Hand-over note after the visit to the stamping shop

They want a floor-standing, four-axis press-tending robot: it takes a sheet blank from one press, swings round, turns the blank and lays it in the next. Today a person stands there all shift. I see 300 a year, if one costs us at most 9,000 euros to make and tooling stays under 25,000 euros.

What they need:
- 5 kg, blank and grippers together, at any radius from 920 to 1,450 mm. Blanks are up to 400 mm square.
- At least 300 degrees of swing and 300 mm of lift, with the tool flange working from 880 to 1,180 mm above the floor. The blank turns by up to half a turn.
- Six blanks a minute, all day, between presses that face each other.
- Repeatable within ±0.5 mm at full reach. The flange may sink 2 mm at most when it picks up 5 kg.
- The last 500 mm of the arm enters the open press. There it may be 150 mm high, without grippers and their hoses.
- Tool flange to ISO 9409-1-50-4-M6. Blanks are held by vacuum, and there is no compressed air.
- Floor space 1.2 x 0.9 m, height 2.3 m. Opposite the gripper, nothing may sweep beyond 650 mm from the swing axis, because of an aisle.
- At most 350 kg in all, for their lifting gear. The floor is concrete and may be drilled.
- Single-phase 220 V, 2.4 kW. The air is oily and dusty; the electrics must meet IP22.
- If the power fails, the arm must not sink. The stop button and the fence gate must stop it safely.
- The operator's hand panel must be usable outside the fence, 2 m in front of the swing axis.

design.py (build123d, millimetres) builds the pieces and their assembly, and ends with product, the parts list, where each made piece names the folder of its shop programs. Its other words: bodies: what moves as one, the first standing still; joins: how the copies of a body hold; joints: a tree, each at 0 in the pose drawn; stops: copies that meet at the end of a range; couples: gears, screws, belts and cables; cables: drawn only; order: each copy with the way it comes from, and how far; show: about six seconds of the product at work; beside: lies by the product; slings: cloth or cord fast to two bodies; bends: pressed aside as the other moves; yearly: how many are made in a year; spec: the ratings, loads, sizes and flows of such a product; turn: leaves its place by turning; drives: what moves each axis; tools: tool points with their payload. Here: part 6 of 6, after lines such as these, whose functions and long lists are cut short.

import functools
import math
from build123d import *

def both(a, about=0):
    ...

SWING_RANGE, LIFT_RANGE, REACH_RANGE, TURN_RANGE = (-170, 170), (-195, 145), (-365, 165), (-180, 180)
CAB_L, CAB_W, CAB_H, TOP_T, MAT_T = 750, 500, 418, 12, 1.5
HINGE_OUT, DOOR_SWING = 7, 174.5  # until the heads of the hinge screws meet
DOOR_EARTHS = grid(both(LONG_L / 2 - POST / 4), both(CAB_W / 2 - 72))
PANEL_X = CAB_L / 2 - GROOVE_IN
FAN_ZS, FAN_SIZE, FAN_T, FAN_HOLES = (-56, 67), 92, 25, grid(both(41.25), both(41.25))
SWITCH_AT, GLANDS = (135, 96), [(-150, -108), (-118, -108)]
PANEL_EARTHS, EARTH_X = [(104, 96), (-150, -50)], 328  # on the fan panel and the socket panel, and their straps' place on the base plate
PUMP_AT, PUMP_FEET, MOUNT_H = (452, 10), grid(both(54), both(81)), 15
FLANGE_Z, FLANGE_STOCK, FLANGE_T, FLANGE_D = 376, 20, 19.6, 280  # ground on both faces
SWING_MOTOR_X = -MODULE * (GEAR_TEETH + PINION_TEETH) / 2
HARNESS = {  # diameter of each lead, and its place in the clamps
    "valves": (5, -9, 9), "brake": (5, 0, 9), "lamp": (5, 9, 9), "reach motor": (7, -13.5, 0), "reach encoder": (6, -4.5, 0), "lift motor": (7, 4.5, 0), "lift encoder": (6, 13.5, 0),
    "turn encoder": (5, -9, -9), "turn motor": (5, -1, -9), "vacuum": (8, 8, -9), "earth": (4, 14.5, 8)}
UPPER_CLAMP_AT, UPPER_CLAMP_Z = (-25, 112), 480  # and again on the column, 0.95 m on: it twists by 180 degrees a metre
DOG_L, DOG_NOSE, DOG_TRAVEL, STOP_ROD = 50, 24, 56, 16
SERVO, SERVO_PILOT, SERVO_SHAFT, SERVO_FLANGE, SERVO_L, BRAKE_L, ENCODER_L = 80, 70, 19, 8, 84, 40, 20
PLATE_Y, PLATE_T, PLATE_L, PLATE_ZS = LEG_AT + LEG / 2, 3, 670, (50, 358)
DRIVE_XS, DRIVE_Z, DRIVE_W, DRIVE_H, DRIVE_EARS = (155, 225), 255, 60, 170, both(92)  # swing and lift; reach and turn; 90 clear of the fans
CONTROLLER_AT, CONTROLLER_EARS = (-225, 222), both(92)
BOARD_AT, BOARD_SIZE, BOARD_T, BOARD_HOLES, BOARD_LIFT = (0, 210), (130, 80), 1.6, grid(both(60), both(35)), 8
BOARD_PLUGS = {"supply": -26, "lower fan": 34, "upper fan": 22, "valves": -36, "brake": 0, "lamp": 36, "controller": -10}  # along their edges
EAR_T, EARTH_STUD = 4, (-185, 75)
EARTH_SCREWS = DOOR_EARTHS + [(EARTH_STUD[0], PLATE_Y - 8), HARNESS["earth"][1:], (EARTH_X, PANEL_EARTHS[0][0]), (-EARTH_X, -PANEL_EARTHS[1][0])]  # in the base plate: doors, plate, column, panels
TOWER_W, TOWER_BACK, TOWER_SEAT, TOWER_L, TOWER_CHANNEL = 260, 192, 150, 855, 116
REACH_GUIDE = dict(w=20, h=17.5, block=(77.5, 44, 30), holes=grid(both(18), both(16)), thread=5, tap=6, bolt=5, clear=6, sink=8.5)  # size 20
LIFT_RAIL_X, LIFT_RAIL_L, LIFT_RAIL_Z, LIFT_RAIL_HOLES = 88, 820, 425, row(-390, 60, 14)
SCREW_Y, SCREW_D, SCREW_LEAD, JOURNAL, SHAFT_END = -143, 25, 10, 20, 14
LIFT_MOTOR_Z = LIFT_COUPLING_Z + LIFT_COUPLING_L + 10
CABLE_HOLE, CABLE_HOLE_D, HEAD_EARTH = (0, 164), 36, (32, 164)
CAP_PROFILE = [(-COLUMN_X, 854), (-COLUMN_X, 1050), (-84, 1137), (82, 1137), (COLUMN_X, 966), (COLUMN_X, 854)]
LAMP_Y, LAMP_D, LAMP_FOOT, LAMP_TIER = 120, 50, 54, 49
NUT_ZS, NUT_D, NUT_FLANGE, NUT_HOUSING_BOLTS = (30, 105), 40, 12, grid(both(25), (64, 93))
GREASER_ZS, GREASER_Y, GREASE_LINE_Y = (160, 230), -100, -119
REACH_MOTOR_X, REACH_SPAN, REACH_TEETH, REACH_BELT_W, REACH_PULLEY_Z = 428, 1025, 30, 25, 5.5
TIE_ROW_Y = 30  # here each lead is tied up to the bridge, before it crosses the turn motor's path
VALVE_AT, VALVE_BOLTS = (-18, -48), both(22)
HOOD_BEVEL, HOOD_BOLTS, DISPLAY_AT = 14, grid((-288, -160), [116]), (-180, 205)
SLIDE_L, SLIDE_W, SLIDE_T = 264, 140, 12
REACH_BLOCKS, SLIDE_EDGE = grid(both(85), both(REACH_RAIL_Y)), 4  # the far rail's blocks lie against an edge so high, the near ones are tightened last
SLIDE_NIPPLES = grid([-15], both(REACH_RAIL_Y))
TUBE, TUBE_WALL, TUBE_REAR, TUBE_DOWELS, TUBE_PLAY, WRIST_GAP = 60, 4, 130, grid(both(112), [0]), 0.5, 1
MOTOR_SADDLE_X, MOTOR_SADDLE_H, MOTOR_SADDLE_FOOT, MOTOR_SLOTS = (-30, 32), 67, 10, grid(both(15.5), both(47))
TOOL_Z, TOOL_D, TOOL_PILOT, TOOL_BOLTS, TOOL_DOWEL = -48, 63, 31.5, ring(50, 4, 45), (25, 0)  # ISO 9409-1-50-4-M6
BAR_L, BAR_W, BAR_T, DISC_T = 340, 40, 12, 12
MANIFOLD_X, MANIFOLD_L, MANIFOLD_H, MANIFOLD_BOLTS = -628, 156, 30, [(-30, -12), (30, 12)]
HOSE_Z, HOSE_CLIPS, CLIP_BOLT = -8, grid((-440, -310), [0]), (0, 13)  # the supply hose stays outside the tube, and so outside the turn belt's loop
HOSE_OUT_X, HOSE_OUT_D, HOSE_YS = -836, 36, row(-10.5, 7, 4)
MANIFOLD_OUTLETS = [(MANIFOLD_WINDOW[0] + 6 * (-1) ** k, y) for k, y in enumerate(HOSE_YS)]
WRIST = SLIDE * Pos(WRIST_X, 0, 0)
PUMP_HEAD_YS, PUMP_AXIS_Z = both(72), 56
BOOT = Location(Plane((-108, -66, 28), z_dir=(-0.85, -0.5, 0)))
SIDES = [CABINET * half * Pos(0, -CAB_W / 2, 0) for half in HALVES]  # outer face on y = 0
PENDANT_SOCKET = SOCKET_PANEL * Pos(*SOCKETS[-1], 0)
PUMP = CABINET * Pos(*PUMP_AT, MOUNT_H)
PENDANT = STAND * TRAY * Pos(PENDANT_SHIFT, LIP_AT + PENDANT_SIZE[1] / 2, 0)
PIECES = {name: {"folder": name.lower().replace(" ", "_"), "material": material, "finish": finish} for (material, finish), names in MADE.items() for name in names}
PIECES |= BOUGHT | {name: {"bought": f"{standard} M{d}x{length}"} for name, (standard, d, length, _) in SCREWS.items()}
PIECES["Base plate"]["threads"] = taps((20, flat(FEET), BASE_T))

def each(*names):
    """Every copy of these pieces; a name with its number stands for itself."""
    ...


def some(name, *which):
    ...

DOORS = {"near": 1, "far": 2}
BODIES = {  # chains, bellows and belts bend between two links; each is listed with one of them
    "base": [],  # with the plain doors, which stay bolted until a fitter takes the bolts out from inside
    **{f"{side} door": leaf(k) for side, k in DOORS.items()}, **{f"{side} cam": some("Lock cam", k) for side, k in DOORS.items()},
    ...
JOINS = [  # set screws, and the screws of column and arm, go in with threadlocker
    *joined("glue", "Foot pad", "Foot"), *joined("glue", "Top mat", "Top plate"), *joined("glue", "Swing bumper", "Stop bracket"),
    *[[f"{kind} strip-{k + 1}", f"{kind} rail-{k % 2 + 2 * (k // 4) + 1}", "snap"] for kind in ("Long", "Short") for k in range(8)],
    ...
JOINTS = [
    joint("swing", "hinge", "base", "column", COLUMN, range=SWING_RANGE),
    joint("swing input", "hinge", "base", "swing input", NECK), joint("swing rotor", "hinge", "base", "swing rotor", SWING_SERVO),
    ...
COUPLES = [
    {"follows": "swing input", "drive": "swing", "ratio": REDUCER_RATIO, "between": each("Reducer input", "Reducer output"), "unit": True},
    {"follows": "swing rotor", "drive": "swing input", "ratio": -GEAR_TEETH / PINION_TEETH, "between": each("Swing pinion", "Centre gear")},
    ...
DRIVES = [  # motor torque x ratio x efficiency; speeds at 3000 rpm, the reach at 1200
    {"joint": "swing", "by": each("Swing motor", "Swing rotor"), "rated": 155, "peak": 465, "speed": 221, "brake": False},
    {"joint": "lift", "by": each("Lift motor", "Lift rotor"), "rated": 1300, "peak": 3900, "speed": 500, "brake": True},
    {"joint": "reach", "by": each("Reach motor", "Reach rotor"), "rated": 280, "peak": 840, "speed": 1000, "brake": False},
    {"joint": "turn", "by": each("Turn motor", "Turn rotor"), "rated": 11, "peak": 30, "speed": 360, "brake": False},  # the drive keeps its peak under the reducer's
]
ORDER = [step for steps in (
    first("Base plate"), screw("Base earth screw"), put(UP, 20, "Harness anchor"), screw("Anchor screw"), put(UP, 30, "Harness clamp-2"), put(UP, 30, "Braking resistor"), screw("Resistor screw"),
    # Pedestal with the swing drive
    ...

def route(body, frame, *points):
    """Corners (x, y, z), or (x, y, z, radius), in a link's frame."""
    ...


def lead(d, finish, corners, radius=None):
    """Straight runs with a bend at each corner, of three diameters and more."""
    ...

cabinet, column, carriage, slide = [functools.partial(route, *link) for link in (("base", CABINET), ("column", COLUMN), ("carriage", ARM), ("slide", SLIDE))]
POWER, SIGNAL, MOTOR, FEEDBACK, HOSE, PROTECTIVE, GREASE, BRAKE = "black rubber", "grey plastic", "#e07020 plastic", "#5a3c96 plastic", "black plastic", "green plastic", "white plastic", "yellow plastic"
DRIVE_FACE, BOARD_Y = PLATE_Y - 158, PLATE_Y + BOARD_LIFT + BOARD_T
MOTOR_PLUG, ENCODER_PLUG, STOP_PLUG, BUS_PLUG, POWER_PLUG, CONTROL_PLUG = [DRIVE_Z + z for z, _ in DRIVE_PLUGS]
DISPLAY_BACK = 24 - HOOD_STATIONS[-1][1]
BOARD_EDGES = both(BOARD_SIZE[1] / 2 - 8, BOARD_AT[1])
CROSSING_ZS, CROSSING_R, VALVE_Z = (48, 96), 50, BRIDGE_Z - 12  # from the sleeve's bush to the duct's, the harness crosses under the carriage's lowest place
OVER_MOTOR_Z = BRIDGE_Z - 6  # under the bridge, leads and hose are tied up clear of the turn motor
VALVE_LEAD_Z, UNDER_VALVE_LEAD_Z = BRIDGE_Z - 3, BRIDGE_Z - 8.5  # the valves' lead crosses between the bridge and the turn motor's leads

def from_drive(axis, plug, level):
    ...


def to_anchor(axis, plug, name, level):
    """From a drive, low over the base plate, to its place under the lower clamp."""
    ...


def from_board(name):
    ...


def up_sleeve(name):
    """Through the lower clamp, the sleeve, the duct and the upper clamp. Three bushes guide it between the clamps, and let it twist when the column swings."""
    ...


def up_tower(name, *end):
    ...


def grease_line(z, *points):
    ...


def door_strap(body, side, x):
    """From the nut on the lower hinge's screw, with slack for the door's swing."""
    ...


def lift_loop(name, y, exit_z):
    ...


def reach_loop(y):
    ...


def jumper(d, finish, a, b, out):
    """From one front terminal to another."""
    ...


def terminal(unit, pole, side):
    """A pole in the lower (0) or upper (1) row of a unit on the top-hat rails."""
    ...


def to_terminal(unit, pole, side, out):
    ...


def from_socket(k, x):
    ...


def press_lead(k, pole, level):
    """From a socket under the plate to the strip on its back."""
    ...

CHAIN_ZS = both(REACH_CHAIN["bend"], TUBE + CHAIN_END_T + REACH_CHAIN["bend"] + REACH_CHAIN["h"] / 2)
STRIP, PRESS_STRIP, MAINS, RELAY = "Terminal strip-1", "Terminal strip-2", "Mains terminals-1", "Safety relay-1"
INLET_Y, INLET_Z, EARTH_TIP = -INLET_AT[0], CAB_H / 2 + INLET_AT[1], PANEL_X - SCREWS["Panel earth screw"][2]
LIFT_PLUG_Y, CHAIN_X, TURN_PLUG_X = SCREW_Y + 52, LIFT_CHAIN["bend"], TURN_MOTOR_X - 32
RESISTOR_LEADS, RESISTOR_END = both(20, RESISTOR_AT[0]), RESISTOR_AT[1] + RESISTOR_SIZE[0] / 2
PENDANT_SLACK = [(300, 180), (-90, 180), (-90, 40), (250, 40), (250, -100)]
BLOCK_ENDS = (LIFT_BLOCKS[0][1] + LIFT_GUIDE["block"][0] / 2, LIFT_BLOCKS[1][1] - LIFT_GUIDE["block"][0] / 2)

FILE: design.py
# Rails, and what hangs on them:
#   220 V 11 A: mains inlet, isolator, filter and breaker C16, which feeds the mains terminals (pump 1.4 A, 24 V supply), the drives' control supply and, through two contactors in series, their power; all in 1.5 mm2.
#   The drives' power jumper also joins their DC links, so that one resistor brakes all axes. Their control supply stays on in a stop, and a battery in each keeps the encoders' turns while the mains is off.
#   The resistor's thermal switch lies in the return of both contactor coils, by a grey lead: if it overheats, the drives lose their power and the brake closes.
#   Earth: from the mains inlet to the plate's stud and the base plate; from there by a strap of its own to each door, each end panel and the column. Carriage, slide and pump are earthed by their motors' leads. Ring lugs are not drawn
#   24 V 5 A from that supply, on the front terminal strip: controller 0.4 A, pendant 0.3, safety relay and contactor coils 0.55, and the interface board with brake 0.5, valves 0.2, lamp 0.13 and fans 0.25.
#   Front strip, 32 ways: pendant 16 (supply 2, stop 4, enabling switch 4, key 2, data 4), fence 8, 24 V and 0 V 8. Back strip, 32 ways: infeed, outfeed and line 8 each, and 8 for the relay's stop contacts to both presses.
#   Swing, lift and reach motors (5.1 A rated, 15 A peak) and turn motor (1.1 and 3.5 A): each on its own axis of a drive by an orange lead of 4 x 0.75 mm2 (0.5 for the turn), its encoder by a violet one. From the lower clamp on, all leads are robot cable for 180 degrees a metre.
#   Lift brake, tower lamp, valves with the vacuum switch, and fans: outputs and input of the interface board, by grey leads. The brake's lead is yellow, its plug of 5.08 pitch fits no other header (3.81), and its supply passes the safety relay.
#   Stop button and enabling switch (through the pendant's cable) and fence gate (through its socket): two channels each to the safety relay. In teach, the key puts the enabling switch in the gate's place.
#   If the mains fails, the drives' dynamic brakes short the motors, and the lift brake closes.
CABLES = [
    lead(8, POWER, cabinet((16 - PANEL_X, INLET_Y - 4, INLET_Z), (-325, INLET_Y - 4, INLET_Z), (-325, -160, 30), (120, -160, 38), (190, -120, 52), (190, 134, 44), (322, 134, 44), (322, 134, 140), (355, 134, 220), (355, 134, 285))),
    lead(8, POWER, cabinet((355, 146, 285), (355, 146, 110), (290, 150, 85), (233, 150, 85))),
    lead(8, POWER, cabinet((147, 150, 102), (44, 150, 102), (44, 36, 102), (-40, 36, 215), (-190, 36, 228)) + to_terminal("Breaker-1", 0, 0, -25)),
    jumper(6, POWER, terminal("Breaker-1", 1, 1), terminal("Contactor-1", 2, 1), 15),
    jumper(6, POWER, terminal("Contactor-1", 2, 0), terminal("Contactor-2", 2, 0), 36),
    jumper(8, POWER, terminal("Contactor-2", 1, 1), (DRIVE_XS[0], DRIVE_FACE, POWER_PLUG + 6), -63),
    lead(5, POWER, to_terminal("Contactor-1", 3, 1, -20)[::-1] + cabinet((-243, -56, 352), (90, -56, 352), (DRIVE_XS[0], -56, CONTROL_PLUG + 3.5), (DRIVE_XS[0], DRIVE_FACE, CONTROL_PLUG + 3.5))),
    jumper(4, SIGNAL, terminal(RELAY, 2, 0), (DRIVE_XS[0], DRIVE_FACE, STOP_PLUG + 3), -52),
    *[jumper(d, finish, *[(x, DRIVE_FACE, z) for x in DRIVE_XS], DRIVE_FACE - 22) for d, finish, z in ((7, POWER, POWER_PLUG - 6), (5, POWER, CONTROL_PLUG - 3.5), (4, SIGNAL, BUS_PLUG - 3), (4, SIGNAL, STOP_PLUG - 3))],
    jumper(6, POWER, terminal("Breaker-1", 0, 1), terminal(MAINS, 3, 1), -44),
    jumper(5, POWER, terminal(MAINS, 0, 1), terminal("Power supply-1", 0, 1), -16),
    jumper(5, SIGNAL, terminal("Power supply-1", 3, 1), terminal(STRIP, 1, 1), 8),
    jumper(5, SIGNAL, terminal(STRIP, 8, 1), terminal(RELAY, 3, 0), 22),
    jumper(5, SIGNAL, terminal(STRIP, 10, 1), terminal(RELAY, 5, 0), 22),
    jumper(4, SIGNAL, terminal(RELAY, 4, 1), terminal("Contactor-2", 3, 1), 22),
    jumper(4, SIGNAL, terminal(RELAY, 0, 0), terminal("Contactor-1", 0, 0), 10),
    lead(4, PROTECTIVE, cabinet((16 - PANEL_X, INLET_Y + 6, INLET_Z), (-338, INLET_Y + 6, INLET_Z), (-332, -120, 78), (EARTH_STUD[0], -70, EARTH_STUD[1]), (EARTH_STUD[0], PLATE_Y + PLATE_T - 15, EARTH_STUD[1]))),
    lead(4, PROTECTIVE, cabinet((*EARTH_SCREWS[4], EARTH_STUD[1] - 2.5), (*EARTH_SCREWS[4], 5))),
    lead(4, PROTECTIVE, cabinet((*EARTH_SCREWS[5], 5)) + up_sleeve("earth") + column((*HEAD_EARTH, UPPER_CLAMP_Z + 95), (*HEAD_EARTH, TOWER_L - 5))),
    lead(4, PROTECTIVE, cabinet(*[(x, EARTH_SCREWS[6][1], z) for x, z in ((EARTH_TIP, CAB_H / 2 + PANEL_EARTHS[0][1]), (345, CAB_H / 2 + PANEL_EARTHS[0][1]), (345, 120), (EARTH_X, 85), (EARTH_X, 5))])),
    lead(4, PROTECTIVE, cabinet(*[(x, EARTH_SCREWS[7][1], CAB_H / 2 + PANEL_EARTHS[1][1]) for x in (-EARTH_TIP, -EARTH_X)], (*EARTH_SCREWS[7], 5))),
    *[door_strap(body, SIDES[k - 1], x) for side, k in DOORS.items() for body, x in zip((f"{side} door", "base"), both(DOOR_EARTHS[-1][0]))],
    *[press_lead(k, pole, level) for k, (pole, level) in enumerate(((14, 44), (10, 36), (6, 28)))],
    jumper(8, SIGNAL, terminal(PRESS_STRIP, 10, 1), (terminal(PRESS_STRIP, 10, 1)[0], PLATE_Y + PLATE_T + 45, CONTROLLER_AT[1] - 25), 200),
    lead(6, SIGNAL, to_terminal(RELAY, 4, 0, 8)[::-1] + cabinet((-100, 8, 205), (-35, 45, 127), (-35, 195, 127)) + to_terminal(PRESS_STRIP, 1, 1, 195)),
    lead(6, SIGNAL, from_socket(3, -280) + to_terminal(STRIP, 2, 0, -10)),
    lead(8, SIGNAL, from_socket(4, -280) + to_terminal(STRIP, 8, 0, -30)),
    lead(6, SIGNAL, to_terminal(STRIP, 13, 1, 52)[::-1] + cabinet((-44, 52, 115), (-44, 160, 115), (-105, 160, 190), (-140, 160, 190))),
    lead(5, SIGNAL, to_terminal(STRIP, 13, 0, 46)[::-1] + cabinet(*[(BOARD_PLUGS["supply"], y, z) for y, z in ((46, 100), (160, 100), (BOARD_Y + 2.5, 150), (BOARD_Y + 2.5, BOARD_EDGES[0]))])),
    lead(6, SIGNAL, cabinet((-140, 150, 250), (-105, 150, 250), *[(x, BOARD_Y + 3, BOARD_AT[1] + BOARD_PLUGS["controller"]) for x in (-85, 8 - BOARD_SIZE[0] / 2)])),
    lead(4, SIGNAL, cabinet((-140, 150, 268), (-60, 170, 308), (-8, 170, 308), (-8, 55, 308), (105, 55, 308), (105, -56, 308), (DRIVE_XS[0], -56, BUS_PLUG + 3), (DRIVE_XS[0], DRIVE_FACE, BUS_PLUG + 3))),
    lead(5, POWER, cabinet((DRIVE_XS[1] + 10, 100, DRIVE_Z - DRIVE_H / 2), (DRIVE_XS[1] + 10, 100, 18), (RESISTOR_LEADS[0], 100, 18), (RESISTOR_LEADS[0], RESISTOR_END, 18))),
    lead(4, SIGNAL, cabinet((RESISTOR_LEADS[1], RESISTOR_END, 18), (RESISTOR_LEADS[1], 88, 18), (RESISTOR_LEADS[1], 88, 70), (260, 55, 70), (-60, 55, 70), (-110, 22, 140), (-200, 2, 240)) + to_terminal("Contactor-2", 3, 0, 2)),
    *[lead(4, SIGNAL, cabinet((x, BOARD_Y + 2, BOARD_EDGES[0]), (x, BOARD_Y + 2, 155), (x, 150, z), (x, y, z), (358, y, z), (358, y, CAB_H / 2 + fan), (358, FAN_SIZE / 2, CAB_H / 2 + fan)))
      for x, y, z, fan in zip((BOARD_PLUGS["lower fan"], BOARD_PLUGS["upper fan"]), (60, 66), (120, 112), FAN_ZS)],
    lead(6, POWER, to_terminal(MAINS, 2, 0, 66)[::-1] + cabinet((-256, 66, 90), (-256, -130, 90), (-170, -130, 70), (290, -130, 70), (325, GLANDS[1][0], 101), (430, GLANDS[1][0], 101), (430, PUMP_AT[1] - 110, 101)), 18),
    lead(3, POWER, route("base", PUMP, (44, -10, PUMP_AXIS_Z), (72, -10, PUMP_AXIS_Z), (72, 25, 15), (72, 60, 45), (46, 60, 45))),
    # Swing
    lead(7, MOTOR, from_drive(0, MOTOR_PLUG, 104) + cabinet((-156, -8, 104), (-156, -8, FLANGE_Z - 30), (SWING_MOTOR_X - 52, -8, FLANGE_Z - 30))),
    lead(6, FEEDBACK, from_drive(0, ENCODER_PLUG, 92) + cabinet((-150, 2, 92), (-150, 2, FLANGE_Z - 94), (SWING_MOTOR_X - 52, 2, FLANGE_Z - 94))),
    # Lift and lamp, up the far tower
    lead(7, MOTOR, to_anchor(1, MOTOR_PLUG, "lift motor", 31) + up_tower("lift motor", (LIFT_PLUG_Y, LIFT_MOTOR_Z + 30))),
    lead(6, FEEDBACK, to_anchor(1, ENCODER_PLUG, "lift encoder", 38) + up_tower("lift encoder", (-60, LIFT_MOTOR_Z + 60), (-60, LIFT_MOTOR_Z + 134), (LIFT_PLUG_Y, LIFT_MOTOR_Z + 134))),
    lead(5, BRAKE, from_board("brake") + up_tower("brake", (SCREW_Y + SERVO / 2, LIFT_MOTOR_Z + 104))),
    lead(5, SIGNAL, from_board("lamp") + up_tower("lamp", (LAMP_Y, 1095), (LAMP_Y, CAP_PROFILE[2][1] - 14))),
    # Through the lift chain to the carriage
    lead(5, SIGNAL, from_board("valves") + lift_loop("valves", 128.5, 196) + carriage((CHAIN_X, 76, 196), (-25, 50, VALVE_LEAD_Z), (-25, VALVE_AT[1] + 12, VALVE_LEAD_Z))),
    lead(4, SIGNAL, carriage((VALVE_AT[0] - 25, VALVE_AT[1], 203), (DISPLAY_AT[0] - 6, VALVE_AT[1], 203), (DISPLAY_AT[0] - 6, DISPLAY_BACK, 203))),
    lead(7, MOTOR, to_anchor(2, MOTOR_PLUG, "reach motor", 17) + lift_loop("reach motor", 121, 205) + carriage((130, 70, 205), (290, 70, 205), (335, 0, 154), (REACH_MOTOR_X - 52, 0, 154))),
    lead(6, FEEDBACK, to_anchor(2, ENCODER_PLUG, "reach encoder", 24) + lift_loop("reach encoder", 113.5, 218) + carriage((130, 60, 218), (290, 60, 218), (335, 0, 218), (REACH_MOTOR_X - 52, 0, 218))),
    # Through both chains to the slide
    lead(5, FEEDBACK, to_anchor(3, ENCODER_PLUG, "turn encoder", 4) + lift_loop("turn encoder", 106.5, 208) + carriage((CHAIN_X, 60, 208), (15, TIE_ROW_Y, OVER_MOTOR_Z), (-10, 10, UNDER_VALVE_LEAD_Z)) + reach_loop(10)
         + slide((-215, 10, CHAIN_ZS[0]), (-170, 8, MOTOR_SADDLE_H + 22), (0, 8, MOTOR_SADDLE_H + 22), (0, 8, MOTOR_SADDLE_H + 62), (TURN_PLUG_X, 8, MOTOR_SADDLE_H + 62))),
    lead(5, MOTOR, to_anchor(3, MOTOR_PLUG, "turn motor", 10) + lift_loop("turn motor", 99.5, 216) + carriage((CHAIN_X, 45, 216), (35, TIE_ROW_Y, OVER_MOTOR_Z), (0, 2, UNDER_VALVE_LEAD_Z)) + reach_loop(2)
         + slide((-210, 2, CHAIN_ZS[0]), (-165, -5, MOTOR_SADDLE_H + 22), (TURN_PLUG_X, -5, MOTOR_SADDLE_H + 22))),
    # Grease: lift blocks and ball nut from the distributor, reach blocks from their tees
    *[grease_line(z, (x, GREASE_LINE_Y, BLOCK_ENDS[1])) for z, x in ((215, LIFT_RAIL_X), (205, -LIFT_RAIL_X))],
    grease_line(195, (50, GREASE_LINE_Y, 70), (50, SCREW_Y, NUT_ZS[0] - NUT_FLANGE / 2), (31, SCREW_Y, NUT_ZS[0] - NUT_FLANGE / 2)),
    grease_line(185, (70, GREASE_LINE_Y, 0), (-LIFT_RAIL_X, GREASE_LINE_Y, 0), (-LIFT_RAIL_X, GREASE_LINE_Y, BLOCK_ENDS[0])),
    grease_line(175, (LIFT_RAIL_X, GREASE_LINE_Y, BLOCK_ENDS[0])),
    *[lead(4, GREASE, slide(*[(end, y, -SLIDE_T - 6) for end in (SLIDE_NIPPLES[0][0] + math.copysign(8, x), x - math.copysign(REACH_GUIDE["block"][0] / 2, x))])) for x, y in REACH_BLOCKS],
    # Vacuum: pump, valves, vacuum switch, filter, and four hoses for the cups of a job
    lead(8, HOSE, cabinet((PUMP_AT[0] - 20, PUMP_AT[1] - 99, 168), (PUMP_AT[0] - 20, GLANDS[0][0], 168), (PUMP_AT[0] - 20, GLANDS[0][0], 101), (310, GLANDS[0][0], 101), (200, -142, 24), (HARNESS["vacuum"][1], -142, 24), (*HARNESS["vacuum"][1:], 24))
         + lift_loop("vacuum", 92, OVER_MOTOR_Z) + carriage((CHAIN_X, -18, OVER_MOTOR_Z), (CHAIN_X, VALVE_AT[1], VALVE_Z), (VALVE_AT[0] + 40, VALVE_AT[1], VALVE_Z))),
    lead(4, HOSE, carriage(*[(VALVE_AT[0] - 20, y, VALVE_Z) for y in (VALVE_AT[1] - 12, -76)], (-100, -76, VALVE_Z), (-135, -44, 213), (DISPLAY_AT[0] + 6, -44, 213), (DISPLAY_AT[0] + 6, DISPLAY_BACK, 213))),
    lead(8, HOSE, carriage((VALVE_AT[0] - 40, VALVE_AT[1], VALVE_Z), (-85, VALVE_AT[1], VALVE_Z), (-140, -8, OVER_MOTOR_Z)) + reach_loop(-8)
         + slide((-228, -8, CHAIN_ZS[0]), (-184, -38, CHAIN_ZS[0]), (-145, -38, CHAIN_ZS[0]), (-145, -38, HOSE_Z), (-200, -38, HOSE_Z), (-270, 0, HOSE_Z), (MANIFOLD_X + MANIFOLD_L / 2 + 10, 0, HOSE_Z))),
    *[lead(6, HOSE, slide((MANIFOLD_X + port, y, TUBE_WALL), (MANIFOLD_X + port, y, 24, 18.5), (HOSE_OUT_X, y, 24, 18.5), (HOSE_OUT_X, y, -30), *[(x, y, z) for x, z in loop]), 150) for (port, y), loop in zip(MANIFOLD_OUTLETS, (
        [(-940, -170), (-900, -270), (-800, -310), (-690, -260), (-640, -203)], [(-925, -170), (-890, -250), (-815, -280), (-660, -215), (-639, -122)],
        [(-885, -190), (-780, -270), (-682, -206)], [(-812, -160), (-792, -297)]))],
    # The pendant's lead of 3 m lets the stand be set outside the arm's sweep; its slack lies under the base plate
    lead(8, POWER, route("base", PENDANT * BOOT, (0, 0, 38), (0, 0, 70)) + route("base", Location(), (615, -210, 515), (575, -210, 340), (545, -210, 230), (555, -170, 90), (470, -70, 5), *[(x, y, 5) for x, y in PENDANT_SLACK], (-400, -100, 5), (-520, -100, 150))
         + route("base", PENDANT_SOCKET, (0, 0, 130), (0, 0, 56)), 150),
]

product = {
    "name": "Four-axis press-tending robot",
    "yearly": 300,
    "pieces": PIECES,
    "bodies": BODIES,
    "joins": JOINS,
    "joints": JOINTS,
    "stops": [*[{"joint": "stop dog", "at": at, "between": each("Stop dog", "Stop bracket")} for at in both(DOG_TRAVEL)],
              {"joint": "lift", "at": LIFT_RANGE[0], "between": ["Carriage plate-1", "Lift buffer-1"]}, {"joint": "lift", "at": LIFT_RANGE[1], "between": ["Carriage plate-1", "Lift buffer-3"]},
              {"joint": "reach", "at": REACH_RANGE[0], "between": ["Slide plate-1", "Reach bumper-1"]}, {"joint": "reach", "at": REACH_RANGE[1], "between": ["Slide plate-1", "Reach bumper-2"]},
              *[{"joint": f"{side} door", "at": at, "between": pair} for side, k in DOORS.items() for at, pair in (
                  (0, some("Door strike", k) + some("Door catch", k)), (DOOR_SWING, some("Hinge door screw", 4 * k - 3) + some("Hinge post screw", 2 * k - 1)))]],
    "bends": [[bumper, "Stop dog-1"] for bumper in each("Swing bumper")],
    "couples": COUPLES,
    "drives": DRIVES,
    "tools": [{"on": "Tool bar-1", "at": list((WRIST * Pos(0, 0, TOOL_Z - BAR_T)).position), "payload_kg": 5}],
    "slings": [["Rear bellows-1", "column", "carriage"], ["Front bellows-1", "column", "carriage"]],
    "beside": each("Stand sole", "Stand upright", "Stand lip", "Pendant", "Pendant bezel", "Touch screen", "Stop collar", "Stop button"),  # it is carried outside the fence before a run
    "cables": CABLES,
    "order": ORDER,
    "show": [
        {"move": {"swing": -100, "reach": -340, "lift": 120}, "seconds": 1},
        {"move": {"reach": 150}, "seconds": 0.6},
        {"move": {"lift": -60}, "seconds": 0.5},
        {"move": {"lift": 130, "reach": -340}, "seconds": 0.7},
        {"move": {"swing": 80, "turn": 180}, "seconds": 1.2},
        {"move": {"reach": 150}, "seconds": 0.6},
        {"move": {"lift": -60}, "seconds": 0.5},
        {"move": {"swing": 0, "lift": 0, "reach": 0, "turn": 0}, "seconds": 0.9},
    ],
    "spec": {"grams": 303000, "volts": 220, "watts": 2400, "ip": 22},
}
